Hello,

We are a small outside-broadcast firm, and we film where a cameraman can't walk: under stages, along hedges, over rubble. We need a radio-controlled four-wheel camera rover with antennas. We would take about 50 a year, for ourselves and for partner firms.

It carries our own equipment: an action camera (25 x 66 x 46 mm, 1/4-20 socket in its base), a satellite receiver with compass (44 mm square), an autopilot (81 x 50 x 16 mm) and a video transmitter (80 x 50 x 18 mm). Leave 0.3 kg of payload for further sensors. Without that payload it should weigh no more than 4 kg. Ready to drive, it has to stand in our van's bays, which are 600 mm long, 400 mm wide and 650 mm high.

On the ground it should keep up with a walker at 1.2 m/s, climb a 30 degree bank and cross a 15 degree slope without tipping over. With one wheel on an 80 mm block, the other three must stay on the floor. Between the axles it must clear 60 mm. It should turn round on a path 1.8 m wide. Expect dust, wet grass and splashes, but no heavy rain.

The picture must not break up behind low walls, so the video antennas belong at least 450 mm above the ground. The operator sets the camera by hand before a run, at least 25 degrees up or down.

Our chargers are for 11.1 V. One battery should last half an hour at an average draw of 45 W, and we want to change it in the field without tools.

We can pay about 3,000 euros a rover, without our own equipment, and little for tooling. Our technicians repair things with hand tools, so worn parts must come off singly.

Kind regards,
Head of field equipment

# The design

**What the ground asks**

At the limits of the brief the rover weighs 4.3 kg with payload, or 42 N. A 30 degree bank takes 21 N of that. I add 4 N for soft ground. On a 65 mm wheel radius this makes 25 × 0.065 = 1.6 N m for the whole rover. For strength I take two worse cases: all 42 N on one wheel, four times its usual share, and one wheel jammed while its motor stalls.

The 80 mm block decides the suspension. The wheel centres are 226 mm apart, so the axles must twist against each other by asin(80/226) = 21 degrees. Independent arms could do it, but each wheel would need its own long travel and jointed shafts at both ends. I choose two rigid axles. Each hangs on four links with ball ends and two shocks, and can roll 30 degrees each way.

Tyres of 130 mm are sold for 2.2 inch rims. A 100 mm tyre would lower each axle by 15 mm, and the gearboxes have only about 40 mm under them as it is.

**A motor on each axle**

One motor in the middle would need two propeller shafts that change length over about 75 mm of axle travel, under a belly that must stay clear. So each axle gets its own brushed 540 motor. Brushless motors would save weight, but brushed ones with simple controllers suit the price.

The motor runs free at 9300 rpm and gives 0.04 N m lasting. Three spur stages, 14:43, 12:43 and 12:46, make 42.2 to 1. That is 220 rpm at the wheel, or 1.5 m/s. With nine tenths passing the gears, each axle has 1.5 N m lasting and 4.9 at stall, against 0.8 needed on the bank if both pull alike. Two stages of 6.5 to 1 would need a last wheel of 78 teeth, 64 mm across, and the case would hang some 13 mm lower.

There is no differential. With one wheel light on a stone, a differential would spin it and leave the other standing. A solid spool drives both, and I pay for it in turning.

The spool can therefore send the whole 5 N m to one jammed wheel. Each half shaft ends in a 4 mm square. Counting only the 4 mm round inside it, the shear is 16 × 5000/(π × 4³) = 400 MPa, so the half shafts are hardened 42CrMo4. At the last pinion, 1.43 N m on a 4.8 mm radius makes 298 N. Over a 5 mm face of module 0.8, with a form factor near 0.3, this is about 250 MPa, so the gears are case-hardened 16MnCr5. The 2 mm pin in the wheel hub sees 1000 N at each side of the stub axle, or 320 MPa, and is a hardened dowel.

Gear case and motor plate are milled from 6061. The three bearing seats in each are cut in one set-up, which keeps the shafts parallel. Only the outer rings are pressed. The shafts slide through the inner rings, so the case can be closed and opened by hand.

**Axle ends and steering**

Square beams run from the gearbox to the link mounts, with the hub carriers outside them. At the carrier's back, 42 N acts 55 mm away, which pulls the worst of four M2.5 screws with about 70 N, or 21 MPa. The sizes here come from bearings and shafts rather than from stress.

Only the front wheels steer. The inner wheel turns 35 degrees and the outer 31. With about 300 mm of wheelbase, the outermost tyre runs a circle of about 1.4 m. Four-wheel steering would be tighter, but needs a second servo. At the rear, a plate with a fixed ball holds the same knuckles straight, so both axles share nearly all their pieces. At 50 a year this doubles the batch of most axle pieces.

With the front wheels locked together by the spool, turning on the spot scrubs both tyres 35 mm from their kingpins: 2 × 10.5 N × 0.035 = 0.74 N m at full grip. The servo's lasting 1 N m, through a 20 mm horn and a 24 mm arm, gives 1.2.

**Springs and frame**

The shocks have 31.5 mm of stroke and springs of 1 N/mm. They are soft on purpose: with the block shared between the axles, the twist takes less than 2 N off a wheel that carries over 8. Full weight on one wheel bottoms the shock. The near shock takes 42 × 161.5/97 = 70 N upright, and with a leverage of 2.4 about 170 N along its line.

The body is two routed side plates of 3 mm phenolic laminate on an acetal skid, with two tube rails 80 mm apart. A folded aluminium tub would be stiffer, but every change to it needs a new blank, while plates and blocks can be replaced singly. The rails are 7075 tube, 9.5 x 0.9 mm.

The pack lies low between the side plates, in a printed tray under one strap, and leaves through a side window of 84 x 33 mm. Its plugs lie over it, within reach of the fingers.

The deck carries autopilot and power board under a clear polycarbonate cover. The cover is vacuum formed, because an injection mould would swallow the tooling money. Odd-shaped pieces such as the camera bracket, cradle and antenna sleeves are printed in nylon for the same reason.

The satellite receiver stands on a post, its top 286 mm up, so that its compass is away from the motor leads. The video antennas sit on glass-fibre masts, which don't screen them as metal would. The transmitter hangs in a vented hood between the rails.

**Leads, assembly and service**

I buy tyres, motors, servo, controllers, bearings, rod ends, mast tubes and the electronics, except the power board and the firm's own equipment. Most leads to the axles pass clips under the deck, and all hang in loops for the whole travel. Each drive has a 4 A resettable fuse, which opens if a motor stays stalled. The main switch cuts everything.

The frame is built first. Each axle is finished on the bench with its lower links and shocks, then brought in; each lower link and each shock takes one screw, and the two upper links share one. Nose, tail, deck and wheels follow, and the battery comes last. Two plugged holes in the gear case let a motor be changed with the axle shut, once the shock beside it is off.

**Check against the brief**

The model that follows still lacks the sensor mount, the larger pack, the motor relays and the smaller changes asked for below, and the larger tyres and higher links if the firm needs them. It can't be released before the firm has answered on clearance and the changes are in.

- Bay: met. Length is about 525 mm and width 320 mm at full lock, 280 mm with wheels straight. Height is about 580 mm, as the springs lift the body some 15 mm above its drawn height of 567.
- Own equipment: met. The camera's cradle is 25.4 x 66.4 mm inside, the transmitter's hood 69 mm wide inside, and the deck has room for the autopilot. The satellite receiver is glued to a 40 mm tray, and stands 2 mm over each edge.
- Mass: the groups add up to about 3.4 kg: two axles 1.4, four wheels 0.8, links and shocks 0.13, chassis with electronics and masts 1.0, camera 0.09. The larger pack adds about 0.07, which leaves 0.5 under the 4 kg for the two motor relays. Met on that estimate, to be weighed.
- Payload of 0.3 kg: met for strength, as it is in the 42 N above, but missed for want of a mount. The cover leaves no room for sensors on the deck. On the free rail blocks at the nose, some 150 mm ahead of the deck's middle, they would shift the centre of mass 0.3 × 150/3.75 = 12 mm forward, and with a front wheel over a hole the rover would tip onto it, or nearly. A place further back has still to be worked out.
- Speed: met. Soft ground takes 0.13 N m per axle, which leaves 1.5 × (1 − 0.13/4.9) = 1.46 m/s against 1.2.
- 30 degree bank: met against tipping, as with the centre of mass at 190 mm it goes over at atan(150/190) = 38 degrees. The front axle still carries 42 × (150 × cos 30° − 190 × sin 30°)/300 = 4.9 N there. At a grip of 0.7 it pulls 3.4 N, which leaves the rear axle (25 − 3.4) × 0.065 = 1.4 N m: met, but narrowly, against 1.5 lasting. Grip is to be tested.
- 15 degree slope: met. Even with the centre of mass at deck height, 190 mm, it tips at 31 degrees. The body leans about 6 degrees on its soft springs.
- 80 mm block: met, about 10 degrees of roll at each axle out of 30.
- Clearance between the axles: met under the skid, 74 mm as drawn and some 15 more at rest on its springs, but missed close to the axles. The lower links slope down to about 30 mm there, and the gearboxes have about 40. To clear 60 there, the tyres must grow to 130 + 2 × 20 = 170 mm and the lower links sit 10 mm higher on the axles, which costs steering angle and weight, so turning and mass must then be worked out again. Does the firm need 60 mm right up to the axles, or only under the belly?
- Turning: 1.4 m by geometry; the solid axles will widen it, to be tested.
- Dust and splashes: to be tested. The gear cases are closed. The motors' cooling slots, the battery's plugs and the hood's underside are open, and need splash guards that the model lacks. The deck's three cable ways would leave 10 cm² open from below, so each is closed with butyl sealing tape, pressed round its leads from above before the cover goes on.
- Antennas: met, their lower ends at 506 mm against 450.
- Camera: met, 30 degrees each way against 25.
- Half an hour: 11.1 V × 2.2 Ah = 24.4 Wh, or 0.54 h at 45 W. Met with a new pack, of which it takes 92 %, but missed with an aged one: when a fifth is lost, it lasts 24.4 × 0.8/45 = 0.43 h. A cold one will fall short too, by how much is to be tested. The pack must grow to 22.5/(0.8 × 0.8 × 11.1) = 3.2 Ah, so that a fifth stays in it even when age has taken a fifth. It must grow in width and a little in length, and its tray with it, as the side window has only 3 mm of plate left above it. A pack that still passes the window has to be found.
- Battery change without tools: met, as strap and plugs open by hand. The pack suits 11.1 V chargers, but do the firm's take its XT60 and 6-pin JST XH plugs?
- Repair with hand tools: met for links, shocks, wheels and motors, which unscrew singly. Missed for the gear wheels, which are glued to their lay shafts: a joint that opens by hand must replace the glue. Masts, post and boom are glued, and are changed together with their sockets.
- Price: not costed. Quotes for a batch of 50, with the cover's mould, must be set against the 3,000 euros before release. Brushed motors, twin axles, printed pieces and the formed cover serve it.

Weak spots remain. At full roll with full lock a front tyre rubs its spring, so a stop must limit one of them. The shock screws clamp acetal blocks, which creep, so they need retightening: a loose M3 screw, loaded with 170 N 7.5 mm outside its block, would see some 480 MPa in its plain shank. Metal sleeves through these blocks and their rails must take the clamping. Each mast plate is held flat against a round rail by two M3 screws, and a sideways tug may rock it, so it needs a saddle shaped to the rail. The only brake is the controllers' drag brake. It lets go when the main switch or a drive's fuse opens, and on a bank the rover then runs down at whoever stands below. Each motor needs a relay that shorts its leads as soon as switch or fuse cuts its supply. Its place, its leads and the supply of its coil have still to be worked out, as a rolling motor feeds current back through its controller and could keep the relay from dropping out. The rover then creeps down the bank at about 1.5 × 0.8/4.9 = 0.24 m/s, or twice that if only one axle grips, so one can step aside but not park it there; to be tested.

design.py (build123d, millimetres) builds the pieces and their assembly, and ends with product, the parts list, where each made piece names the folder of its shop programs. Part 1 of 4:

FILE: design.py
"""BERG TS: a four-wheel camera rover on a rock crawler's chassis, with a motor and gearbox on each axle.

The nose points to -x and the rover's left side is -y. 
An axle has a frame of its own: origin in its middle, x toward the chassis, y along the beam, z along the kingpins."""

import math
from functools import cache

from build123d import *


# ---------------------------------------------------------------- pose
TWIST = 8  # of the front axle against the chassis
CLIMB = 10  # its twist over a stone
STEER = 30  # of the left front wheel
STEER_LOCK = 35  # of the inner wheel, each way

# ---------------------------------------------------------------- threads and bearings
PITCH = {2.5: 0.45, 3: 0.5, 4: 0.7, 10: 0.75}
RUN_OUT = 3  # pitches of core hole under a blind thread
CLEAR_M25, CLEAR_M3, COUNTERSINK = 2.7, 3.2, 1.8
LEAD_IN, PRESS, SLIP = 0.3, 0.006, 0.005  # ball bearings: outer rings are pressed into N7 seats, and h5 journals slide through the inner rings
LAY_BEARING, SHAFT_BEARING, WHEEL_BEARING, SPOOL_BEARING = (3, 10, 4), (5, 11, 5), (5, 13, 4), (8, 16, 5)  # 623, 685, 695, 688
WASHER, SMALL_WASHER = (4.3, 9, 0.8), (3.2, 7, 0.5)  # ISO 7089 M4 and M3

# ---------------------------------------------------------------- tyre and wheel (z is the axis and points outward)
TYRE_R, TREAD_PITCHES = 65, 30
BEAD_D, BEAD_IN, BEAD_OUT = 56, 15.5, 18.5  # the bead seat of a 2.2 inch rim
CARCASS_OUT = [(31.2, BEAD_OUT), (38, 24.3), (47, 26.2), (55, 24.4), (60.5, 18.5), (62.7, 0)]  # radius, height: three arcs
CARCASS_IN = [(32.2, 17.5), (38.5, 23.3), (47, 25.1), (54.5, 23.4), (59.5, 18.1), (61.6, 0)]
TREAD_TOP = [(51, 27), (57.5, 25.6), (62.7, 19), (TYRE_R, 0)]
TREAD_FOOT = [(51, 25.1), (55, 23.7), (59.9, 18.2), (62, 0)]
CENTRE_BLOCK = [(-6.5, -3.8), (3, -3.8), (4, -0.6), (6.5, -0.6), (6.5, 3.8), (-3, 3.8), (-4, 0.6), (-6.5, 0.6)]  # round, across
MIDDLE_BLOCK = [(1.5, 5.4), (11, 5.4), (11, 9), (12.4, 10.4), (12.4, 14), (3, 14), (3, 10.4), (1.5, 9)]
SHOULDER_BLOCK = [(-5, 15.6), (5, 15.6), (5, 20), (3.6, 22), (3.6, 29), (-3.6, 29), (-5, 22)]
FOAM_OUT, FOAM_IN, FOAM_T, FOAM_STAR, FOAM_POINTS = 118, 62, 33, 95, 12  # the tyre's star-cut insert
RIM_D, RIM_HALF, DISH_D, BARREL_BORE = 62, 20.5, 52.5, 45
BEAD_SQUEEZE = 0.6
DISC_T, HUB_BOSS_D, HEX_AF, HEX_DEPTH = 4, 19, 12, 5  # the 12 mm wheel hexagon of 1/10 cars; the disc's back lies in the middle of the tyre
DISC_HOLE, DISC_CIRCLE, BEAD_CIRCLE, BEAD_THREAD = 12, 32, 50.5, 6
WHEEL_OFFSET = 35  # kingpin to the middle of the tyre

# ---------------------------------------------------------------- gearbox, in the axle's frame
MODULE, SHIFT, BACKLASH = 0.8, 0.3, 0.08
MOTOR_TEETH, LAY_TEETH, WHEEL_TEETH, SPOOL_TEETH = 14, 12, 43, 46
RATIO = WHEEL_TEETH / MOTOR_TEETH * WHEEL_TEETH / LAY_TEETH * SPOOL_TEETH / LAY_TEETH


def polar(start, length, angle):
    return start[0] + length * math.cos(math.radians(angle)), start[1] + length * math.sin(math.radians(angle))


FIRST_ANGLE, MOTOR_ANGLE, MOTOR_TURN = 119, 8, 30
SPOOL_AT = (0, 0)
SECOND_AT = polar(SPOOL_AT, MODULE * (LAY_TEETH + SPOOL_TEETH) / 2, 0)
FIRST_AT = polar(SECOND_AT, MODULE * (LAY_TEETH + WHEEL_TEETH) / 2, FIRST_ANGLE)
MOTOR_AT = polar(FIRST_AT, MODULE * (MOTOR_TEETH + WHEEL_TEETH) / 2, MOTOR_ANGLE)
GEAR_ROOMS = [(*SPOOL_AT, 19.7), (*SECOND_AT, 18.5), (*MOTOR_AT, 17.5), (*FIRST_AT, 18.5)]
CASE_WALL, REGISTER_PLAY = 3, 0.04
PLATE_Y, RIM_Y, ROOM_Y, FLOOR_Y, BACK_Y, PAD_Y = 8, 13, 14, 31, 33, 37
CASE_SCREWS = [(-9.1, 20.8), (21.7, 38.6), (45.1, 3.2), (12.3, -19)]
MOTOR_D, MOTOR_L, MOTOR_BOSS, MOTOR_SHAFT, MOTOR_RECESS = 36, 50, 13, 3.175, 1  # a 540 can
MOTOR_SCREWS = [polar(MOTOR_AT, 12.5, MOTOR_TURN + turn) for turn in (90, -90)]  # the 540's two M3, 25 apart
KEY_HOLE, PINION_D = 6.4, 12.9  # the motor's screws come out through the case, and its pinion through the plate
FIRST_PLANE, SECOND_PLANE, THIRD_PLANE = 15, 20, 25  # where the teeth of each stage begin
WHEEL_FACE, WHEEL_HUB, SPOOL_FACE, SPOOL_BODY = 4, 0.5, 5, 9.6
WHEEL_HOLE, WHEEL_HOLE_CIRCLE = 7.5, 18
PINION_FACE, PINION_L, PINION_HUB, PINION_SCREW = 5, 10.5, 9, 7.8
SQUARE, SQUARE_PLAY, SQUARE_R, SQUARE_L, SHAFT_D = 4, 0.05, 0.5, 7, 5
SOCKET_LENGTH, SOCKET_RELIEF, SOCKET_GAP = 12, 5.5, 0.5  # the spool's broached square, the bore at each end of it, and the gap between the half shafts
SLEEVE_SEAT, GEAR_SLEEVE = 3.9, (4, 5.5)  # bore and outside of the sleeves between gear wheel and bearing
SPOOL_LIP = 14  # the bore behind a spool bearing, which also takes the beam's spigot

# ---------------------------------------------------------------- beam, hub carrier, knuckle
BEAM_W, BEAM_BORE, BEAM_ROOM, BEAM_END = 18, 6.2, 11, 53
FLANGE_W, FLANGE_T, FLANGE_SPIGOT = 33, 4, 0.9
FLANGE_SCREWS = [(x, z) for x in (-13, 13) for z in (-5, 5)]
END_SCREWS = [(x, z) for x in (-6.3, 6.3) for z in (-6.3, 6.3)]
END_THREAD, PILOT_D, PILOT_L = 5.5, 8, 7
LINK_MOUNT_T, LINK_MOUNT_EYE, LINK_MOUNT_EYE_D = 5, (15, -11), 11  # the eye lightens it
KINGPIN_Y, CASTER = 78, 8
CARRIER_W, CARRIER_BACK, CARRIER_FACE, CARRIER_GAP, CARRIER_H, EAR_R = 20, -20, -10, 13.1, 17, 5.5
CARRIER_SEAT, CARRIER_PAD = 3, (19, 6)  # depth of the screws' counterbores; height and depth of the pad that lies on the link mount
BUSH_D, BUSH_FLANGE, BUSH_FLANGE_T = 5, 7, 0.8
KNUCKLE_H, KNUCKLE_GAP, KNUCKLE_W, KNUCKLE_FLOOR, KNUCKLE_BODY, KNUCKLE_END = 13, 7.5, 18, 3.5, 11, 26
KNUCKLE_BARREL, KNUCKLE_ROOM, KNUCKLE_SEAT, KNUCKLE_BORE, ARM_T = 17, 14, 9, 11, 6  # the wheel bearings' rows lie 13 apart
TIE_HOLE, DRAG_HOLE = (-32, 6.5), (-24, 3)  # the arms point outward, so that the inner wheel turns further (Ackermann)
ARM_OUTLINE = [(-4, KNUCKLE_FLOOR), (-4, KNUCKLE_BODY), (-14, KNUCKLE_BODY, 8), (-35.7, 10.2, 3.6), (-35.7, 3, 3.5), (-24.5, -1, 4), (-14, KNUCKLE_FLOOR, 4)]
YOKE_D, YOKE_SLOT, YOKE_BASE, YOKE_GAP, COLLAR_D = 12.5, 6.5, 8.5, 8.2, 6.8
SHAFT_EAR, SHAFT_TIP, STUB_EAR, STUB_TIP = 6, 3, 5, 2.3  # width of the ears, and their length past the pin
CROSS_W, CROSS_T, PIN_D, PIN_L, PIN_SEAT, PIN_PLAY, HUB_PIN_HOLE = 8, 5.5, 2, 12, 1.99, 0.07, 2.4
CROSS_PIN_D, CROSS_PIN_PLAY = 3.5, 0.02  # the thin pin passes through this one, and locks it in the cross
HUB_NOSE, HUB_L, HUB_HEX, HUB_D, HUB_PIN = 1, WHEEL_OFFSET - KNUCKLE_END, 5.5, 13.2, 6
STUB_SHOULDER, STUB_END, SHAFT_FLOAT = 34.5, 45.5, 0.2

# ---------------------------------------------------------------- steering
SERVO_Y, SERVO_Z, SERVO_FACE = -30.5, 22, -9  # its shaft, and the face that its lugs lie on
SERVO_HOLES = [(SERVO_Y + 10 + a, SERVO_Z + b) for a in (-24, 24) for b in (-5, 5)]  # a standard servo's 48 x 10
SERVO_BASE_T, SERVO_POST_T, SERVO_POST_W, SERVO_SPAN = 3, 7, 6.7, (SERVO_Y - 17, SERVO_Y + 37)
SERVO_MOUNT_SCREWS = [(0, -12), (0, -30)]
HORN_R, HORN_BACK, HORN_T, LOCK_T = 20, 11.5, 4, 4
DRAG_LINK, TIE_ROD = 51, 2 * (KINGPIN_Y + TIE_HOLE[1])
TIE_ROD_D, TIE_THREAD = 6.35, 12  # a steel stud is set in each end with thread lock

# ---------------------------------------------------------------- links and shocks
BALL, LOWER_BALL = (7, 9), (8, 11)  # diameter and length; an eye tilts 31 degrees on the first, and 38 on the second
BALL_L, LOWER_BALL_L, BALL_NECK, EYE_WALL, ROD_END_L, SHOCK_EYE_L = BALL[1], LOWER_BALL[1], 4.2, 2, 16, 13
LOWER_LINK, UPPER_LINK, LOWER_D, ROD_D = 106, 86, 6.35, 4.8
STUD_L, SHOCK_STUD, STUD_ROOM = 9.3, 7.2, 0.6  # two diameters of thread in the nylon
LOWER_ON_AXLE, SHOCK_ON_AXLE, UPPER_ON_AXLE, UPPER_EAR_T = (24, -25), (10, 30), (9, 50), 6
UPPER_MOUNT_SCREWS, UPPER_FOOT_T = [(4.5, 29), (14, 34)], 4
LOWER_ON_CHASSIS, UPPER_ON_CHASSIS, SHOCK_X = (36, 80), (52, 132), 65
SHOCK_L, STROKE = 107, 31.5  # eye to eye; each axle rolls 30 degrees each way
SHOCK_D, SHOCK_BORE, SHOCK_BODY_L, SHOCK_HEAD, SHOCK_HEAD_T = 12, 9, 44, 15.5, 2.5
CARTRIDGE_THREAD, CARTRIDGE_HEAD, SEAL_GROOVE, SEAL_W = 5, 2.5, 5.2, 1.3
GUIDE_D, GUIDE_L, GUIDE_PRESS, SEAL_LEAD = 6.5, 2.4, 0.05, (0.2, 0.6)  # the guide shuts the seals in; a cone leads the shaft into them
MOUTH_SEAL, MOUTH_SEAL_ROOM = 9, 10.6  # the O-ring in the cartridge's thread relief
SHOCK_SHAFT, PISTON_T, PISTON_STUD, PISTON_HOLES, RETAINER_T, RETAINER_SEAT = 3.5, 2.3, 4.5, (1.2, 6.4), 3, 1.5
SPRING_D, SPRING_WIRE, SPRING_COILS, SPRING_FREE = 15, 1.2, 8, 78  # 1 N/mm
LINK_SPACER, SPACER_HOLE, SPACER_SPIGOT, SPACER_PRESS = 3, 4.5, 2, 0.05  # under a ball on the chassis, which holds it by its spigot

# ---------------------------------------------------------------- chassis
SIDE_Y, SIDE_T = 27, 3  # the side plates' inner faces
SKID_HALF, SKID_Z, SKID_T, SKID_NOTCH, SKID_SCREW_X, SKID_POCKET = 41.5, 74, 13, 28, 15, (30, 28, 11)
PILLAR_THREAD, PILLAR_HOLE, PILLAR_PROUD = 9, 6.3, 0.5  # the lower links are screwed to pillars that pass through the skid
RAIL_Y, RAIL_Z, RAIL_D, RAIL_WALL, RAIL_FROM, RAIL_TO = 40, 154, 9.525, 0.9, -135, 208
BLOCK_X, BRACE_X, DECK_X = (-128, -114, -SHOCK_X, -54, SHOCK_X, 128), (-SHOCK_X, -54, SHOCK_X), (-54, SHOCK_X, 128)
BLOCK_T, BLOCK_OUT, BLOCK_FOOT, BLOCK_TOP, BLOCK_SCREW, BLOCK_THREAD = 8, 7, -7, 21, (-5.5, 10), 7.5
BRACE_D, BRACE_THREAD = 6.35, 12.5
SIDE_HALF_OUTLINE = [(41.5, SKID_Z, 5), (41, 88, 8), (54, 106, 8), (90, 106, 14), (90, RAIL_Z - 6, 4), (132, RAIL_Z - 6, 2), (132, RAIL_Z + 6, 2)]
SIDE_WINDOWS = [(0, 112.5, 84, 33), (-72, 128, 22, 28), (72, 128, 22, 28), (-30, 140, 24, 16), (30, 140, 24, 16)]  # x, z, length, height; the battery slides out of the large one
SWITCH_Z, SWITCH_HOLE = 140, (19.2, 12.9)
BATTERY, PAD_T, STRAP_W, STRAP_T = (76, 34, 27), 2, 20, 1  # a short crawler pack
TRAY_FLOOR, TRAY_WALL, TRAY_RIM, TRAY_PLAY, TRAY_SCREW_X = 3, 2, 7, 0.5, 20  # the rim stands above the pad
DECK_Z, DECK_T, DECK_MID = RAIL_Z + BLOCK_TOP, 1.6, 35
DECK_QUARTER = [(135, 15, 12), (100, 55, 12)]
DECK_SLOTS = [(-96, 0, 14, 30), (9, -2.5, 9, 45), (117, 0, 9, 22)]  # cable ways, closed with butyl sealing tape once the leads are in
CORD_GRIP_AT, CORD_GRIP_HOLE, CHARGING_CORD = (43.5, 27.5), 8, 4.5  # it takes the pull on the charging lead
COVER_NUT, COVER_NUT_SHANK = (5.6, 1.5), (4.25, 1.5)  # broaching nuts, whose knurl cuts into the deck
COVER_NUT_HOLE = 4.2
COVER_H, COVER_R, COVER_T, COVER_FLANGE, COVER_SHEET = 42, 12, 1, 1.2, 1.5
COVER_FOOT, COVER_TOP = (112, 90, 34), (85, 81, 30)  # nose, shoulder and half width of the facets, inside the radius
COVER_SCREWS = [(x, y) for x in (-55, 55) for y in (-50.3, 50.3)]
BOARD, BOARD_X, BOARD_T, BOARD_SPACER = (76, 72), 87, 1.6, 5
BOARD_HOLES = [(x, y) for x in (-33, 33) for y in (-32, 32)]
BOARD_PLUGS = {"battery": (-33, 10), "front drive": (-24, -26), "rear drive": (-10, -26), "switch": (-2.2, 31.5), "servo": (28.5, 21.2), "logic": (3, -25), "video": (34, 0), "charging": (-16.4, 32)}
SOLDERED_LEADS = {"battery": (3, 7.2, 90), "charging": (1.6, 4.8, 0)}  # hole, pitch and turn of the two cores
CLIP, CLIPS = (8, 13, 8), [(-84, -19), (-84, 19), (138, -9)]  # under the deck, on the leads to the axles
P_CLIP_AT, P_CLIP_W, P_CLIP_T, P_CLIP_BORE, P_CLIP_REACH = (-30, -29), 8, 1, 6, 8  # screwed under the deck, on the cameras' leads
AUTOPILOT, AUTOPILOT_X, RECEIVER, RECEIVER_X = (81, 50, 16), -2.5, (18, 30, 13), 136

# ---------------------------------------------------------------- nose
BULKHEAD_T, BOOM_Z, BOOM_FROM, BOOM_TO, SOCKET_L, SOCKET_D, SOCKET_SCREW_Y = 3, 170, -179, -104, 28, 12.7, 10.5
BULKHEAD_HALF_OUTLINE = [(22, 161, 4), (30, RAIL_Z + BLOCK_FOOT, 3), (47, RAIL_Z + BLOCK_FOOT, 5), (47, 172, 3), (32, 183, 5)]
BULKHEAD_WAYS, GROMMET = (22.5, 172.5, 11.5), (7, 13, 1.5)  # cable ways that pass an XT30 plug
TILT_X, TILT_Z, TILT_R, TONGUE_T, BRACKET_W, BRACKET_L, TILT_RANGE = -174, 197, 6, 6, 15, 16, 30
CAMERA, CAMERA_Z, CAMERA_SCREW_Y, CRADLE_WALL, CRADLE_FLOOR, CRADLE_LIP = (25, 66, 46), 211, -20, 1.6, 3, 7
TRIPOD_THREAD, TRIPOD_SOCKET, TRIPOD_SCREW = {"d": 6.35, "pitch": 1.27}, 6.5, 7.94  # the camera's 1/4-20 socket, ISO 1222
PILOT_CAMERA, PILOT_SCREW_Y, PILOT_PLATE_T = (25, 4, 14, 12), 10.5, 2  # board, its depth, lens, its length
POST_X, POST_D, POST_L, FOOT_D, FOOT_H, FOOT_SOCKET, BAR_T, BAR_END = -103, 4, 88.5, 14, 15, 10, 3.42, -95
GPS, GPS_TRAY, TRAY_SOCKET = (44, 12), (40, 2.5), 8

# ---------------------------------------------------------------- tail
HOOD_FROM, HOOD_TO, HOOD_TOP, HOOD_FOOT, HOOD_T, HOOD_R = 158, 256, 174.5, 147, 0.91, 1.6
HOOD_HALF = RAIL_Y - RAIL_D / 2
HOOD_SCREW_X, HOOD_HOLE, HOOD_EYE, HOOD_VENTS, VENT, VENT_Z = (183, 202), 3.6, (179, 4, 14), (218, 230, 242), (8, 3), 165
HOOD_WAY, HOOD_WAY_D = (171, 164), 6.4  # a bushed cable way in each side
TRANSMITTER, TRANSMITTER_X, RADIO, RADIO_X, WHIP = (80, 50, 18), 208, (49, 34, 15), 224.5, (40, 80, 7)
MAST_PLATE, MAST_PLATE_T = [(176, 146, 4), (212, 138, 6), (235, 138, 4), (235, 169, 4), (212, 169, 6), (176, 162, 4)], 3.04
MAST_X, MAST_D, MAST_WALL, MAST_FOOT, MAST_TOP, MAST_SCREW_Z = 226, 8, 1, 141, 547, (147, 162)
MAST_FOOT_D, MAST_FOOT_L, MAST_SOCKET, MAST_GLUE = 9.525, 50, 24, 0.1
MAST_L, MAST_Y = MAST_TOP - MAST_FOOT - MAST_FOOT_L + MAST_SOCKET, RAIL_Y + RAIL_D / 2 + MAST_PLATE_T + MAST_FOOT_D / 2
RAIL_PLUG = (7.6, 32)  # diameter, length: it keeps the screws from crushing the tube
SLEEVE_L, SLEEVE_D, ANTENNA, ANTENNA_X, TIES_Z = 42, 10.4, (7, 1.6, 60), 8.5, (330, 410, 480)


# ================================================================ drawing aids
FOOT = (Align.CENTER, Align.CENTER, Align.MIN)
UP, DOWN, OUT, IN, AFT, FORE = (0, 0, 1), (0, 0, -1), (0, 1, 0), (0, -1, 0), (1, 0, 0), (-1, 0, 0)


def aim(point, way):
    """A place at the point, with its z along the way."""
    return Plane(origin=point, z_dir=way).location


def across(y):
    """The x-z plane at y. Its normal is -y."""
    return Plane.XZ.offset(-y)


def at_y(points, y):
    return [(x, y, z) for x, z in points]


def at_z(points, z):
    return [(x, y, z) for x, y in points]


def ring_of(count, diameter, start=0):
    return [polar((0, 0), diameter / 2, start + 360 * k / count) for k in range(count)]


def outline(corners):
    """A face from corners (x, y) or (x, y, radius)."""
    spots, turns = [Vector(c[0], c[1]) for c in corners], []
    for k, here in enumerate(spots):
        radius = corners[k][2] if len(corners[k]) > 2 else 0
        back, on = (spots[k - 1] - here).normalized(), (spots[(k + 1) % len(spots)] - here).normalized()
        half = math.radians(back.get_angle(on)) / 2
        leg, bulge = radius / math.tan(half), radius / math.sin(half) - radius
        turns.append([here + back * leg, here + (back + on).normalized() * bulge, here + on * leg] if radius else [here])
    edges = []
    for turn, after in zip(turns, turns[1:] + turns[:1]):
        edges += [Edge.make_three_point_arc(*turn)] if len(turn) == 3 else []
        edges.append(Edge.make_line(turn[-1], after[0]))
    face = Face(Wire(edges))
    return face if face.normal_at().Z > 0 else -face


def tangent(one, other):
    """The angle of the outward normal of the line that runs round from one circle (x, y, radius) to the next."""
    dx, dy = other[0] - one[0], other[1] - one[1]
    return math.degrees(math.atan2(dy, dx) - math.acos((one[2] - other[2]) / math.hypot(dx, dy)))


def belt(circles):
    """The face inside a belt round circles (x, y, radius), listed anticlockwise."""
    edges = []
    for k, here in enumerate(circles):
        after = circles[(k + 1) % len(circles)]
        start, end = tangent(circles[k - 1], here), tangent(here, after)
        edges.append(Edge.make_three_point_arc(*(polar(here, here[2], start + (end - start) % 360 * f) for f in (0, 0.5, 1))))
        edges.append(Edge.make_line(polar(here, here[2], end), polar(after, after[2], end)))
    return Face(Wire(edges))


def half_section(points):
    """A section (radius, z) to revolve about z."""
    return Plane.XZ * outline(points)


def mirrored(half):
    """Corners of one side, followed by those of the other."""
    return half + [(-c[0], *c[1:]) for c in reversed(half)]


def holes(points, way, d, depth, lead_in=0):
    """Plain holes in the part in hand, from the points along the way."""
    with Locations(*[aim(p, way) for p in points]):
        Cylinder(d / 2, depth, align=FOOT, mode=Mode.SUBTRACT)
        if lead_in:
            Cone(d / 2 + lead_in, d / 2, lead_in, align=FOOT, mode=Mode.SUBTRACT)


def blind_threads(points, way, d, depth):
    """Tapped holes with their core holes."""
    holes(points, way, d, depth)
    holes(points, way, d - PITCH[d], depth + RUN_OUT * PITCH[d])


def countersinks(points, way, depth):
    """Holes for ISO 10642 M3."""
    holes(points, way, CLEAR_M3, depth, lead_in=COUNTERSINK)


def bearing_seats(points, way, bearing, relief):
    """Seats that touch the outer ring only."""
    holes(points, way, bearing[1] - PRESS, bearing[2], LEAD_IN)
    holes(points, way, relief, bearing[2] + 0.5)


def tip_d(teeth, shift):
    return MODULE * (teeth + 2 + 2 * shift)


@cache
def gear_outline(teeth, shift):
    """Involute teeth of 20 degrees, the first on +x."""
    angle, pitch_r = math.radians(20), MODULE * teeth / 2
    base_r, root_r, tip_r = pitch_r * math.cos(angle), pitch_r - MODULE * (1.25 - shift), tip_d(teeth, shift) / 2
    thick = MODULE * (math.pi / 2 + 2 * shift * math.tan(angle)) - BACKLASH

    def half(r):
        roll = math.acos(min(1, base_r / r))
        return math.degrees(thick / 2 / pitch_r + math.tan(angle) - angle - math.tan(roll) + roll)

    low, edges = max(base_r, root_r + 0.2), []
    flank = [(r, half(r)) for r in (low, (low + tip_r) / 2, tip_r)]
    foot = half(low) + math.degrees(0.1 / root_r)
    for k in range(teeth):
        turn = 360 * k / teeth
        rise, fall = ([polar((0, 0), r, turn + side * a) for r, a in flank[::-side]] for side in (-1, 1))
        start, end, after = (polar((0, 0), root_r, turn + a) for a in (-foot, foot, 360 / teeth - foot))
        edges += [Edge.make_line(start, rise[0]), Edge.make_three_point_arc(*rise), Edge.make_line(rise[2], fall[0])]
        edges += [Edge.make_three_point_arc(*fall), Edge.make_line(fall[2], end), Edge.make_line(end, after)]
    return Face(Wire(edges))


def cut_teeth(teeth, shift, start, width):
    """Cuts the gaps into the blank in hand."""
    gaps = Face(Wire.make_circle(tip_d(teeth, shift) / 2 + 1)) - gear_outline(teeth, shift)
    extrude(Pos(0, 0, start) * gaps, width, dir=UP, mode=Mode.SUBTRACT)


def cut_round(face, start, width, size=20):
    """Mills the part in hand down to the face, between two heights."""
    extrude(Pos(0, 0, start) * (Face(Wire.make_circle(size)) - face), width, dir=UP, mode=Mode.SUBTRACT)


def square(side):
    return Face.make_rect(side, side)


def square_socket():
    half = (SQUARE + SQUARE_PLAY) / 2
    return outline([(x * half, y * half, SQUARE_R) for x, y in ((1, 1), (-1, 1), (-1, -1), (1, -1))])


def hexagon(across_flats):
    return outline(ring_of(6, across_flats / math.cos(math.radians(30))))


# ================================================================ wheel
def arc_chain(points):
    """Arcs through (radius, height) points, over the crown and down the other side."""
    both = [Vector(r, 0, z) for r, z in points] + [Vector(r, 0, -z) for r, z in reversed(points[:-1])]
    return [Edge.make_three_point_arc(*both[k:k + 3]) for k in range(0, len(both) - 2, 2)]


def both_sides(points):
    return [Edge.make_line((a[0], 0, side * a[1]), (b[0], 0, side * b[1])) for a, b in zip(points, points[1:]) for side in (1, -1)]


BEAD = [CARCASS_OUT[0], (BEAD_D / 2, BEAD_OUT), (BEAD_D / 2, BEAD_IN), (31.5, BEAD_IN), CARCASS_IN[0]]


def tyre_pitch():
    """A slice of the tyre, one pitch of the tread long."""
    pitch = 360 / TREAD_PITCHES
    tread = Face(Wire(arc_chain(TREAD_TOP) + arc_chain(TREAD_FOOT) + both_sides([TREAD_TOP[0], TREAD_FOOT[0]])))
    blocks = [CENTRE_BLOCK] + [[(side * u, side * w) for u, w in block] for block in (MIDDLE_BLOCK, SHOULDER_BLOCK) for side in (1, -1)]
    with BuildPart() as part:
        revolve(tread, Axis.Z, pitch)
        extrude([Rot(0, 0, k * pitch) * Plane.YZ.offset(40).location * outline(block) for block in blocks for k in (0, 1)], 30, mode=Mode.INTERSECT)
        revolve(Face(Wire(arc_chain(CARCASS_OUT) + arc_chain(CARCASS_IN) + both_sides(BEAD))), Axis.Z, pitch)
    return part.part


@cache
def make_tyre():
    pitch = 360 / TREAD_PITCHES
    skin = [face for face in tyre_pitch().faces() if not any(face.is_coplanar(Plane.XZ.rotated((0, 0, turn))) for turn in (0, pitch, 180, 180 + pitch))]
    with BuildPart() as tyre:
        add(Solid(Shell([face.rotate(Axis.Z, k * pitch) for face in skin for k in range(TREAD_PITCHES)])))
    return tyre.part


FOAM_CUT = [polar((0, 0), d / 2, 360 * k / FOAM_POINTS + turn) for k in range(FOAM_POINTS) for d, turn in ((FOAM_IN, -3), (FOAM_IN, 3), (FOAM_STAR, 13), (FOAM_STAR, 17))]


@cache
def make_foam_ring():
    with BuildPart() as foam:
        with BuildSketch():
            Circle(FOAM_OUT / 2)
            add(outline(FOAM_CUT), mode=Mode.SUBTRACT)
        extrude(amount=FOAM_T)
    return foam.part


SEAT_R, HEX_FOOT = BEAD_D / 2 - 0.05, -HEX_DEPTH
WHEEL_OUTSIDE = [(SEAT_R - 0.5, -BEAD_IN), (SEAT_R, 0.5 - BEAD_IN), (SEAT_R, BEAD_OUT), (RIM_D / 2, BEAD_OUT), (RIM_D / 2, RIM_HALF - 0.8), (RIM_D / 2 - 0.8, RIM_HALF)]
WHEEL_DISH = [(DISH_D / 2 + 1.5, RIM_HALF), (DISH_D / 2, RIM_HALF - 1.5), (DISH_D / 2, DISC_T + 2), (DISH_D / 2 - 2, DISC_T), (2.1, DISC_T)]
WHEEL_BACK = [(2.1, HEX_FOOT), (HUB_BOSS_D / 2, HEX_FOOT), (HUB_BOSS_D / 2, 0), (BARREL_BORE / 2, 0), (BARREL_BORE / 2, -BEAD_IN)]


@cache
def make_wheel():
    socket = outline([(*p, 1.7) for p in ring_of(6, (HEX_AF + 0.1) / math.cos(math.radians(30)))])
    with BuildPart() as wheel:
        revolve(half_section(WHEEL_OUTSIDE + WHEEL_DISH + WHEEL_BACK), Axis.Z)
        extrude(Pos(0, 0, HEX_FOOT) * socket, HEX_DEPTH, dir=UP, mode=Mode.SUBTRACT)
        holes(at_z(ring_of(6, DISC_CIRCLE, 30), 0), UP, DISC_HOLE, DISC_T)
        blind_threads(at_z(ring_of(6, BEAD_CIRCLE), -BEAD_IN), UP, 2.5, BEAD_THREAD)
    return wheel.part


INNER_RING_HALF = BEAD_IN + BEAD_SQUEEZE
INNER_RING = [(BEAD_D / 2 + 0.1, -INNER_RING_HALF), (29.6, -INNER_RING_HALF), (29.6, INNER_RING_HALF), (BEAD_D / 2 + 0.1, INNER_RING_HALF)]


@cache
def make_inner_ring():
    with BuildPart() as ring:
        revolve(half_section(INNER_RING), Axis.Z)
    return ring.part


BEAD_RING_T = RIM_HALF - BEAD_IN
BEAD_RING = [(BARREL_BORE / 2, 0), (RIM_D / 2, 0), (RIM_D / 2, RIM_HALF - BEAD_OUT), (SEAT_R, RIM_HALF - BEAD_OUT), (SEAT_R, BEAD_RING_T - 0.5), (SEAT_R - 0.5, BEAD_RING_T), (BARREL_BORE / 2, BEAD_RING_T)]


@cache
def make_bead_ring():
    with BuildPart() as ring:
        revolve(half_section(BEAD_RING), Axis.Z)
        holes(at_z(ring_of(6, BEAD_CIRCLE), 0), UP, CLEAR_M25, BEAD_RING_T)
    return ring.part


HEX_HUB = [(SHAFT_D / 2 + 0.015, 0), (COLLAR_D / 2, 0), (COLLAR_D / 2, HUB_NOSE), (HUB_D / 2, HUB_NOSE), (HUB_D / 2, HUB_L - 0.5), (HUB_D / 2 - 0.5, HUB_L), (SHAFT_D / 2 + 0.015, HUB_L)]


@cache
def make_hex_hub():
    with BuildPart() as hub:
        revolve(half_section(HEX_HUB), Axis.Z)
        cut_round(hexagon(HEX_AF), HUB_L - HUB_HEX, HUB_HEX)
        holes([(0, -HEX_AF / 2, HUB_PIN)], OUT, HUB_PIN_HOLE, HEX_AF)  # wide, so that the wheel nut clamps the hub on the bearings
    return hub.part


# ================================================================ gearbox
def case_outline():
    return belt([(x, z, r + CASE_WALL) for x, z, r in GEAR_ROOMS])


def gear_room(play=0):
    with BuildSketch() as room:
        for x, z, r in GEAR_ROOMS:
            with Locations((x, z)):
                Circle(r - play)
        fillet([v for v in room.vertices() if sum(abs(math.hypot(v.X - x, v.Y - z) - r + play) < 1e-3 for x, z, r in GEAR_ROOMS) == 2], 3.3 + play)
    return room.sketch


@cache
def make_gear_case():
    pad = belt([(-13, -6.5, 4), (17, -6.5, 4), (*SECOND_AT, 7), (*FIRST_AT, 7), (-13, 6.5, 4)])
    room = gear_room()
    with BuildPart() as case:
        extrude(across(RIM_Y) * case_outline(), BACK_Y - RIM_Y, dir=OUT)
        extrude(across(BACK_Y) * pad, PAD_Y - BACK_Y, dir=OUT)
        extrude(across(RIM_Y) * room, FLOOR_Y - RIM_Y, dir=OUT, mode=Mode.SUBTRACT)
        holes(at_y([SPOOL_AT], FLOOR_Y), OUT, SPOOL_BEARING[1] - PRESS, SPOOL_BEARING[2], LEAD_IN)
        holes(at_y([SPOOL_AT], FLOOR_Y), OUT, SPOOL_LIP, PAD_Y - FLOOR_Y)
        bearing_seats(at_y([FIRST_AT, SECOND_AT], FLOOR_Y), OUT, LAY_BEARING, 7)
        holes(at_y(CASE_SCREWS, RIM_Y), OUT, CLEAR_M3, BACK_Y - RIM_Y)
        holes(at_y(FLANGE_SCREWS, FLOOR_Y), OUT, 3, PAD_Y - FLOOR_Y)
        holes(at_y(MOTOR_SCREWS, FLOOR_Y), OUT, KEY_HOLE, BACK_Y - FLOOR_Y)
    return case.part


@cache
def make_motor_plate():
    register = gear_room(REGISTER_PLAY)
    with BuildPart() as plate:
        extrude(across(PLATE_Y) * case_outline(), RIM_Y - PLATE_Y, dir=OUT)
        extrude(across(RIM_Y) * register, ROOM_Y - RIM_Y, dir=OUT)
        holes(at_y([SPOOL_AT], ROOM_Y), IN, SPOOL_BEARING[1] - PRESS, SPOOL_BEARING[2], LEAD_IN)
        holes(at_y([SPOOL_AT], ROOM_Y), IN, SPOOL_LIP, ROOM_Y - PLATE_Y)
        bearing_seats(at_y([FIRST_AT, SECOND_AT], ROOM_Y), IN, LAY_BEARING, 7)
        holes(at_y([MOTOR_AT], PLATE_Y), OUT, MOTOR_D + 0.5, MOTOR_RECESS)
        holes(at_y([MOTOR_AT], PLATE_Y), OUT, MOTOR_BOSS + 0.05, ROOM_Y - PLATE_Y)
        holes(at_y(MOTOR_SCREWS, PLATE_Y), OUT, CLEAR_M3, ROOM_Y - PLATE_Y)
        holes(at_y(CASE_SCREWS + FLANGE_SCREWS + UPPER_MOUNT_SCREWS, PLATE_Y), OUT, 3, ROOM_Y - PLATE_Y)
    return plate.part


PINION_BORE = 3.2
PINION = [(PINION_BORE / 2, 0), (PINION_D / 2, 0), (PINION_D / 2, PINION_FACE), (PINION_HUB / 2, PINION_FACE), (PINION_HUB / 2, PINION_L), (PINION_BORE / 2, PINION_L)]


@cache
def make_pinion():
    with BuildPart() as pinion:
        revolve(half_section(PINION), Axis.Z)
        cut_teeth(MOTOR_TEETH, SHIFT, 0, PINION_FACE)
        holes([(PINION_HUB / 2, 0, PINION_SCREW)], FORE, 3, PINION_HUB)
    return pinion.part


WHEEL_R = tip_d(WHEEL_TEETH, -SHIFT) / 2
GEAR_WHEEL = [(0, 0), (WHEEL_R, 0), (WHEEL_R, WHEEL_FACE), (4, WHEEL_FACE), (4, WHEEL_FACE + WHEEL_HUB), (0, WHEEL_FACE + WHEEL_HUB)]


@cache
def make_gear_wheel():
    with BuildPart() as wheel:
        revolve(half_section(GEAR_WHEEL), Axis.Z)
        cut_teeth(WHEEL_TEETH, -SHIFT, 0, WHEEL_FACE)
        extrude(square_socket(), WHEEL_FACE + WHEEL_HUB, dir=UP, mode=Mode.SUBTRACT)
        holes(at_z(ring_of(6, WHEEL_HOLE_CIRCLE), 0), UP, WHEEL_HOLE, WHEEL_FACE)
    return wheel.part


# The lay shafts and the spool have z = 0 in the plane of the motor plate's inner face.
ROOM_W, END_PLAY = FLOOR_Y - ROOM_Y, 0.1
FIRST_TEETH = (SECOND_PLANE - 0.5 - ROOM_Y, WHEEL_FACE + 1)  # start, width
SECOND_TEETH = (THIRD_PLANE - 0.5 - ROOM_Y, SPOOL_FACE + 1)
LAY_JOURNAL = LAY_BEARING[0] - SLIP


def wheel_seat(start):
    """Where the square begins, on a lay shaft whose teeth begin at start."""
    return start - WHEEL_FACE - WHEEL_HUB


def lay_shaft_section(start, width):
    r, journal, tip, end, seat = SHAFT_D / 2, LAY_JOURNAL / 2, tip_d(LAY_TEETH, SHIFT) / 2, LAY_BEARING[2], wheel_seat(start) + END_PLAY
    return [(0, -end), (journal - LEAD_IN, -end), (journal, LEAD_IN - end), (journal, END_PLAY), (SLEEVE_SEAT / 2, END_PLAY), (SLEEVE_SEAT / 2, seat), (r, seat), (r, start),
            (tip, start), (tip, start + width), (r, start + width), (r, ROOM_W - END_PLAY), (journal, ROOM_W - END_PLAY), (journal, ROOM_W + end - LEAD_IN), (journal - LEAD_IN, ROOM_W + end), (0, ROOM_W + end)]


def lay_shaft(start, width):
    with BuildPart() as shaft:
        revolve(half_section(lay_shaft_section(start, width)), Axis.Z)
        cut_teeth(LAY_TEETH, SHIFT, start, width)
        cut_round(square(SQUARE), 0, start)
    return shaft.part


def ring_section(bore, outside, length):
    return [(bore / 2, 0), (outside / 2, 0), (outside / 2, length), (bore / 2, length)]


def ring(bore, outside, length):
    with BuildPart() as part:
        revolve(half_section(ring_section(bore, outside, length)), Axis.Z)
    return part.part


SHORT_SLEEVE, LONG_SLEEVE = ((*GEAR_SLEEVE, wheel_seat(start) - END_PLAY) for start, _ in (FIRST_TEETH, SECOND_TEETH))


@cache
def make_short_gear_sleeve():
    return ring(*SHORT_SLEEVE)


@cache
def make_long_gear_sleeve():
    return ring(*LONG_SLEEVE)


@cache
def make_first_lay_shaft():
    return lay_shaft(*FIRST_TEETH)


@cache
def make_second_lay_shaft():
    return lay_shaft(*SECOND_TEETH)


SPOOL_TEETH_AT, SPOOL_R, SPOOL_END, SPOOL_HOLE_CIRCLE = THIRD_PLANE - ROOM_Y, tip_d(SPOOL_TEETH, -SHIFT) / 2, SPOOL_BEARING[2], 21
SPOOL_SEAT, SOCKET_FROM, SOCKET_TO = (SPOOL_BEARING[0] - SLIP) / 2, (ROOM_W - SOCKET_LENGTH) / 2, (ROOM_W + SOCKET_LENGTH) / 2
SPOOL = [(0, -SPOOL_END), (SPOOL_SEAT - LEAD_IN, -SPOOL_END), (SPOOL_SEAT, LEAD_IN - SPOOL_END), (SPOOL_SEAT, END_PLAY), (SPOOL_BODY / 2, END_PLAY), (SPOOL_BODY / 2, SPOOL_TEETH_AT), (SPOOL_R, SPOOL_TEETH_AT),
         (SPOOL_R, SPOOL_TEETH_AT + SPOOL_FACE), (SPOOL_BODY / 2, SPOOL_TEETH_AT + SPOOL_FACE), (SPOOL_BODY / 2, ROOM_W - END_PLAY), (SPOOL_SEAT, ROOM_W - END_PLAY),
         (SPOOL_SEAT, ROOM_W + SPOOL_END - LEAD_IN), (SPOOL_SEAT - LEAD_IN, ROOM_W + SPOOL_END), (0, ROOM_W + SPOOL_END)]


@cache
def make_spool():
    with BuildPart() as spool:
        revolve(half_section(SPOOL), Axis.Z)
        cut_teeth(SPOOL_TEETH, -SHIFT, SPOOL_TEETH_AT, SPOOL_FACE)
        holes([(0, 0, -SPOOL_END)], UP, SOCKET_RELIEF, SPOOL_END + SOCKET_FROM)
        holes([(0, 0, ROOM_W + SPOOL_END)], DOWN, SOCKET_RELIEF, SPOOL_END + SOCKET_FROM)
        extrude(Pos(0, 0, SOCKET_FROM) * square_socket(), SOCKET_LENGTH, dir=UP, mode=Mode.SUBTRACT)
        holes(at_z(ring_of(6, SPOOL_HOLE_CIRCLE), SPOOL_TEETH_AT), UP, WHEEL_HOLE, SPOOL_FACE)
    return spool.part


# ================================================================ axle
LONG_BEAM, SHORT_BEAM, BEAM_SOLID, SPIGOT_D = PLATE_Y + BEAM_END, BEAM_END - PAD_Y, 9, SPOOL_LIP - 0.04
BEAM_TOP_HOLES = [(-x, PLATE_Y - y, BEAM_W / 2) for x, y in SERVO_MOUNT_SCREWS]


def beam(length, top_holes):
    """y = 0 is the flange's face on the gearbox."""
    with BuildPart() as part:
        extrude(across(0) * outline([(x * BEAM_W / 2, z * BEAM_W / 2, 1) for x, z in ((1, 1), (-1, 1), (-1, -1), (1, -1))]), length, dir=OUT)
        extrude(across(0) * outline([(x * FLANGE_W / 2, z * BEAM_W / 2, 3) for x, z in ((1, 1), (-1, 1), (-1, -1), (1, -1))]), FLANGE_T, dir=OUT)
        with Locations(aim((0, 0, 0), IN)):
            Cylinder(SPIGOT_D / 2, FLANGE_SPIGOT, align=FOOT)
        chamfer(part.edges().group_by(Axis.Y)[0], LEAD_IN)
        holes([(0, 0, 0)], OUT, BEAM_BORE, length)
        holes([(0, -FLANGE_SPIGOT, 0)], OUT, BEAM_ROOM, FLANGE_SPIGOT + length - BEAM_SOLID)
        holes([(0, length, 0)], IN, PILOT_D + 0.05, PILOT_L - LINK_MOUNT_T + 0.5, LEAD_IN)
        holes(at_y(FLANGE_SCREWS, 0), OUT, CLEAR_M3, FLANGE_T)
        blind_threads(at_y(END_SCREWS, length), IN, 2.5, END_THREAD)
        if top_holes:
            holes(top_holes, DOWN, 3, BEAM_W / 2 - 1)
    return part.part


@cache
def make_long_beam():
    return beam(LONG_BEAM, BEAM_TOP_HOLES)


@cache
def make_short_beam():
    return beam(SHORT_BEAM, [])


@cache
def make_link_mount():
    with BuildPart() as mount:
        extrude(across(0) * belt([(*END_SCREWS[0], 3.2), (*LOWER_ON_AXLE, 4.5), (*SHOCK_ON_AXLE, 4.5), (*END_SCREWS[1], 3.2)]), LINK_MOUNT_T, dir=OUT)
        holes([(0, 0, 0)], OUT, PILOT_D + 0.1, LINK_MOUNT_T)
        holes(at_y(END_SCREWS, 0), OUT, CLEAR_M25, LINK_MOUNT_T)
        holes(at_y([LOWER_ON_AXLE, SHOCK_ON_AXLE], 0), OUT, 3, LINK_MOUNT_T)
        holes(at_y([LINK_MOUNT_EYE], 0), OUT, LINK_MOUNT_EYE_D, LINK_MOUNT_T)
    return mount.part


@cache
def make_hub_carrier():
    """The kingpin is the z axis, and y points to the wheel."""
    half = CARRIER_W / 2
    plan = belt([(-half + 1, CARRIER_BACK + 1, 1), (half - 1, CARRIER_BACK + 1, 1), (half - 1, CARRIER_FACE, 1), (0, 0, EAR_R), (-half + 1, CARRIER_FACE, 1)])
    with BuildPart() as carrier:
        extrude(Pos(0, 0, -CARRIER_H) * plan, 2 * CARRIER_H, dir=UP)
        extrude(across(CARRIER_FACE) * Face.make_rect(2 * CARRIER_W, 2 * CARRIER_GAP), 20, dir=OUT, mode=Mode.SUBTRACT)
        rebates = Face.make_rect(2 * CARRIER_W, 3 * CARRIER_H) - Face.make_rect(3 * CARRIER_W, CARRIER_PAD[0])
        extrude([across(CARRIER_BACK) * face for face in rebates.faces()], CARRIER_PAD[1], dir=OUT, mode=Mode.SUBTRACT)
        with Locations(aim((0, CARRIER_BACK, 0), IN)):
            Cylinder(PILOT_D / 2, PILOT_L, align=FOOT)
        chamfer(carrier.edges().group_by(Axis.Y)[0], LEAD_IN)
        bearing_seats([(0, CARRIER_FACE, 0)], IN, SHAFT_BEARING, 8)
        holes([(0, CARRIER_FACE, 0)], IN, 5.5, CARRIER_FACE - CARRIER_BACK + PILOT_L)
        holes(at_y(END_SCREWS, CARRIER_FACE), IN, CLEAR_M25, CARRIER_FACE - CARRIER_BACK)
        holes(at_y(END_SCREWS, CARRIER_FACE), IN, 4.8, CARRIER_SEAT)
        holes([(0, 0, -CARRIER_H)], UP, BUSH_D, 2 * CARRIER_H)
    return carrier.part


@cache
def make_knuckle():
    """The kingpin is the z axis, and y points to the wheel."""
    half = KNUCKLE_W / 2
    ears = belt([(0, 0, EAR_R), (half - 1, KNUCKLE_FLOOR + 2, 1), (1 - half, KNUCKLE_FLOOR + 2, 1)])
    with BuildPart() as knuckle:
        extrude(Pos(0, 0, -KNUCKLE_H) * ears, 2 * KNUCKLE_H, dir=UP)
        extrude(across(KNUCKLE_FLOOR + 2) * Face.make_rect(KNUCKLE_W, 2 * KNUCKLE_H), KNUCKLE_BODY - KNUCKLE_FLOOR - 2, dir=OUT)
        extrude(across(KNUCKLE_FLOOR) * Face.make_rect(2 * KNUCKLE_W, 2 * KNUCKLE_GAP), 12, dir=IN, mode=Mode.SUBTRACT)
        extrude(Pos(0, 0, -ARM_T / 2) * outline(ARM_OUTLINE), ARM_T, dir=UP)
        with Locations(aim((0, KNUCKLE_BODY, 0), OUT)):
            Cylinder(KNUCKLE_BARREL / 2, KNUCKLE_END - KNUCKLE_BODY, align=FOOT)
        holes([(0, KNUCKLE_FLOOR, 0)], OUT, KNUCKLE_ROOM, KNUCKLE_SEAT - KNUCKLE_FLOOR)
        holes([(0, KNUCKLE_SEAT, 0)], OUT, KNUCKLE_BORE, KNUCKLE_END - KNUCKLE_SEAT)
        for y, way in ((KNUCKLE_SEAT, OUT), (KNUCKLE_END, IN)):
            holes([(0, y, 0)], way, WHEEL_BEARING[1] - PRESS, WHEEL_BEARING[2], LEAD_IN)
        holes(at_z([(0, 0), TIE_HOLE, DRAG_HOLE], -KNUCKLE_H), UP, 3, 2 * KNUCKLE_H)
    return knuckle.part


BEARING_SLEEVE = (SHAFT_D + 0.1, COLLAR_D, KNUCKLE_END - KNUCKLE_SEAT - 2 * WHEEL_BEARING[2])


@cache
def make_bearing_sleeve():
    """It takes the wheel nut's pull from one inner ring to the other."""
    return ring(*BEARING_SLEEVE)


BUSH_L = CARRIER_H - KNUCKLE_H + 0.1
BUSH = [(1.55, 0), (BUSH_D / 2 - 0.25, 0), (BUSH_D / 2 - 0.025, 0.4), (BUSH_D / 2 - 0.025, BUSH_L), (BUSH_FLANGE / 2, BUSH_L), (BUSH_FLANGE / 2, BUSH_L + BUSH_FLANGE_T), (1.55, BUSH_L + BUSH_FLANGE_T)]


@cache
def make_kingpin_bush():
    with BuildPart() as bush:
        revolve(half_section(BUSH), Axis.Z)
    return bush.part


# Stub axles and crosses are cut from quenched and tempered bar; the half shafts are hardened after cutting.
# Half shafts and stub axle have the middle of the universal joint at their origin, and their ears on x.
SPOOL_MIDDLE = ROOM_Y + ROOM_W / 2
LONG_SHAFT, SHORT_SHAFT = KINGPIN_Y + SPOOL_MIDDLE - SOCKET_GAP / 2, KINGPIN_Y - SPOOL_MIDDLE - SOCKET_GAP / 2


def yoke(tip):
    return [(0, -tip), (YOKE_D / 2, -tip), (YOKE_D / 2, YOKE_BASE), (COLLAR_D / 2, YOKE_BASE)]


def cut_fork(ear, tip, pin):
    with Locations((0, 0, -tip)):
        Box(YOKE_GAP, 2 * YOKE_D, tip + YOKE_SLOT, align=FOOT, mode=Mode.SUBTRACT)
    cut_round(Face.make_rect(2 * YOKE_D, ear), -tip, tip + YOKE_SLOT)
    holes([(-YOKE_D / 2, 0, 0)], AFT, pin + PIN_PLAY, YOKE_D)


def half_shaft_section(length):
    """It floats in its bearing and in the spool: the stub axle sets its place."""
    r, journal, collar, seat = SHAFT_D / 2 - 0.05, (SHAFT_D - SLIP) / 2, -CARRIER_FACE - SHAFT_FLOAT, -CARRIER_FACE + SHAFT_BEARING[2]
    return yoke(SHAFT_TIP) + [(COLLAR_D / 2, collar), (journal, collar), (journal, seat), (r, seat + 0.5), (r, length - 0.5), (r - 0.5, length), (0, length)]


def half_shaft(length):
    with BuildPart() as shaft:
        revolve(half_section(half_shaft_section(length)), Axis.Z)
        cut_fork(SHAFT_EAR, SHAFT_TIP, CROSS_PIN_D)
        cut_round(square(SQUARE), length - SQUARE_L, SQUARE_L)
    return shaft.part


@cache
def make_long_half_shaft():
    return half_shaft(LONG_SHAFT)


@cache
def make_short_half_shaft():
    return half_shaft(SHORT_SHAFT)


def stud(d, shoulder, end):
    """A thread from its relief to its chamfer, as (radius, z) toward the end."""
    way, core = math.copysign(1, end - shoulder), d / 2 - 0.7 * PITCH[d]
    return [(core, shoulder), (core, shoulder + way * STUD_RELIEF[d]), (d / 2, shoulder + way * STUD_RELIEF[d]), (d / 2, end - way * (d / 2 - core)), (core, end)]


STUD_RELIEF = {2.5: 1.1, 3: 1.1, 4: 1.1, 10: 1.3}
STUB_AXLE = yoke(STUB_TIP) + [(COLLAR_D / 2, KNUCKLE_SEAT), (SHAFT_D / 2, KNUCKLE_SEAT), (SHAFT_D / 2, STUB_SHOULDER - LEAD_IN), (SHAFT_D / 2 - LEAD_IN, STUB_SHOULDER), *stud(4, STUB_SHOULDER, STUB_END), (0, STUB_END)]


@cache
def make_stub_axle():
    with BuildPart() as stub:
        revolve(half_section(STUB_AXLE), Axis.Z)
        cut_fork(STUB_EAR, STUB_TIP, PIN_D)
        holes([(-SHAFT_D / 2, 0, KNUCKLE_END + HUB_PIN)], AFT, PIN_SEAT, SHAFT_D)
    return stub.part


@cache
def make_joint_cross():
    with BuildPart() as cross:
        with BuildSketch():
            RectangleRounded(CROSS_W, CROSS_W, 1)
        extrude(amount=CROSS_T / 2, both=True)
        holes([(-CROSS_W / 2, 0, 0)], AFT, PIN_SEAT, CROSS_W)
        holes([(0, -CROSS_W / 2, 0)], OUT, CROSS_PIN_D + CROSS_PIN_PLAY, CROSS_W)
    return cross.part


CROSS_PIN = [(r, side * z) for side in (-1, 1) for r, z in [(0, PIN_L / 2), (CROSS_PIN_D / 2 - LEAD_IN, PIN_L / 2), (CROSS_PIN_D / 2, PIN_L / 2 - LEAD_IN)][::-side]]
CROSS_PIN_HOLE = PIN_D + 0.1


@cache
def make_cross_pin():
    with BuildPart() as pin:
        revolve(half_section(CROSS_PIN), Axis.Z)
        holes([(-CROSS_PIN_D / 2, 0, 0)], AFT, CROSS_PIN_HOLE, CROSS_PIN_D)
    return pin.part

@cache
def make_upper_link_mount():
    x, z = UPPER_ON_AXLE
    foot = belt([(*UPPER_MOUNT_SCREWS[0], 3.5), (*UPPER_MOUNT_SCREWS[1], 3.5), (x + 5, z - 10.5, 3.5), (x - 4.5, z - 10.5, 3.5)])
    ear = belt([(x - 5.5, z - 10, 2), (x + 6, z - 10, 2), (x, z, 4.5)])
    with BuildPart() as mount:
        extrude(across(PLATE_Y) * ear, PLATE_Y + UPPER_EAR_T / 2, dir=IN)
        extrude(across(PLATE_Y) * Pos(x, z + 3) * square(20), PLATE_Y - UPPER_EAR_T / 2, dir=IN, mode=Mode.SUBTRACT)
        extrude(across(PLATE_Y) * foot, UPPER_FOOT_T, dir=IN)
        holes(at_y(UPPER_MOUNT_SCREWS + [UPPER_ON_AXLE], PLATE_Y), IN, CLEAR_M3, PLATE_Y + UPPER_EAR_T)
    return mount.part


SERVO_BASE_TOP, SERVO_TOP = BEAM_W / 2 + SERVO_BASE_T, SERVO_Z + 10


@cache
def make_servo_mount():
    start, end = SERVO_SPAN
    with BuildPart() as mount:
        with Locations((0, (start + end) / 2, BEAM_W / 2)):
            Box(BEAM_W, end - start, SERVO_BASE_T, align=FOOT)
        with Locations(*[(SERVO_FACE + SERVO_POST_T / 2, y, SERVO_BASE_TOP) for y in (start + SERVO_POST_W / 2, end - SERVO_POST_W / 2)]):
            Box(SERVO_POST_T, SERVO_POST_W, SERVO_TOP - SERVO_BASE_TOP, align=FOOT)
        holes([(SERVO_FACE, y, z) for y, z in SERVO_HOLES], AFT, 3, SERVO_POST_T)
        countersinks(at_z(SERVO_MOUNT_SCREWS, SERVO_BASE_TOP), DOWN, SERVO_BASE_T)
    return mount.part


BALL_HALF = BALL_L / 2
DRAG_BALL = (DRAG_HOLE[0], -KINGPIN_Y - DRAG_HOLE[1], ARM_T / 2 + BALL_HALF)  # with the wheels straight
LOCK_X, LOCK_Z = SERVO_FACE - LOCK_T - BALL_HALF, SERVO_Z - HORN_R
LOCK_Y = DRAG_BALL[1] + math.sqrt(DRAG_LINK ** 2 - (LOCK_X - DRAG_BALL[0]) ** 2 - (LOCK_Z - DRAG_BALL[2]) ** 2)


@cache
def make_steering_lock():
    """It stands in for the servo on the rear axle."""
    low_left, top_left, low_right, top_right = SERVO_HOLES
    face = Plane.YZ.offset(SERVO_FACE)
    with BuildPart() as lock:
        extrude(face * belt([(*low_left, 3), (LOCK_Y, LOCK_Z, 4), (*low_right, 3), (*top_right, 3), (*top_left, 3)]), LOCK_T, dir=FORE)
        extrude(face * belt([(SERVO_Y - 4, SERVO_Z - 2, 6), (SERVO_Y + 24, SERVO_Z - 0.5, 4.5)]), LOCK_T, dir=FORE, mode=Mode.SUBTRACT)
        holes([(SERVO_FACE, y, z) for y, z in SERVO_HOLES], FORE, CLEAR_M3, LOCK_T)
        holes([(SERVO_FACE, LOCK_Y, LOCK_Z)], FORE, 3, LOCK_T)
    return lock.part


# ================================================================ links and shocks
def rod_section(length, d):
    """length: from ball to ball; z = 0 is the first ball."""
    near, far = ROD_END_L, length - ROD_END_L
    return [(0, near - STUD_L), *reversed(stud(4, near, near - STUD_L)), (d / 2, near), (d / 2, far), *stud(4, far, far + STUD_L), (0, far + STUD_L)]


def rod(length, d):
    with BuildPart() as part:
        revolve(half_section(rod_section(length, d)), Axis.Z)
    return part.part


@cache
def make_lower_link():
    return rod(LOWER_LINK, LOWER_D)


@cache
def make_upper_link():
    return rod(UPPER_LINK, ROD_D)


def pillar(d, length, thread_d, depth):
    """A rod that is tapped at both ends."""
    with BuildPart() as part:
        Cylinder(d / 2, length, align=FOOT)
        blind_threads([(0, 0, 0)], UP, thread_d, depth)
        blind_threads([(0, 0, length)], DOWN, thread_d, depth)
    return part.part


TIE_ROD_BAR = (TIE_ROD_D, TIE_ROD - 2 * ROD_END_L, 4, TIE_THREAD)


@cache
def make_tie_rod():
    return pillar(*TIE_ROD_BAR)


@cache
def make_drag_link():
    return rod(DRAG_LINK, ROD_D)


# A shock's pieces have z pointing from the top eye to the bottom one. The body begins at the top rod end.
# It is filled with silicone oil, with a bubble of air left for the shaft's volume.
MOUTH, MOUTH_THREAD = SHOCK_BODY_L - CARTRIDGE_THREAD - 1.5, SHOCK_BODY_L - STUD_RELIEF[10]
SHOCK_BODY = [(0, -SHOCK_STUD), *reversed(stud(3, 0, -SHOCK_STUD)), (SHOCK_HEAD / 2 - 1, 0), (SHOCK_HEAD / 2, 1), (SHOCK_HEAD / 2, SHOCK_HEAD_T), (SHOCK_D / 2, SHOCK_HEAD_T), (SHOCK_D / 2, SHOCK_BODY_L),
              (MOUTH_SEAL_ROOM / 2, SHOCK_BODY_L), (MOUTH_SEAL_ROOM / 2, MOUTH_THREAD), (5, MOUTH_THREAD), (5, MOUTH), (SHOCK_BORE / 2, MOUTH), (SHOCK_BORE / 2, SHOCK_HEAD_T), (0, SHOCK_HEAD_T)]


@cache
def make_shock_body():
    with BuildPart() as body:
        revolve(half_section(SHOCK_BODY), Axis.Z)
    return body.part


CARTRIDGE_L, CARTRIDGE_BORE = CARTRIDGE_THREAD + CARTRIDGE_HEAD, SHOCK_SHAFT + 0.1
CARTRIDGE = [(CARTRIDGE_BORE / 2, 0), *reversed(stud(10, CARTRIDGE_THREAD, 0)), (SHOCK_D / 2, CARTRIDGE_THREAD), (SHOCK_D / 2, CARTRIDGE_L), (CARTRIDGE_BORE / 2, CARTRIDGE_L)]
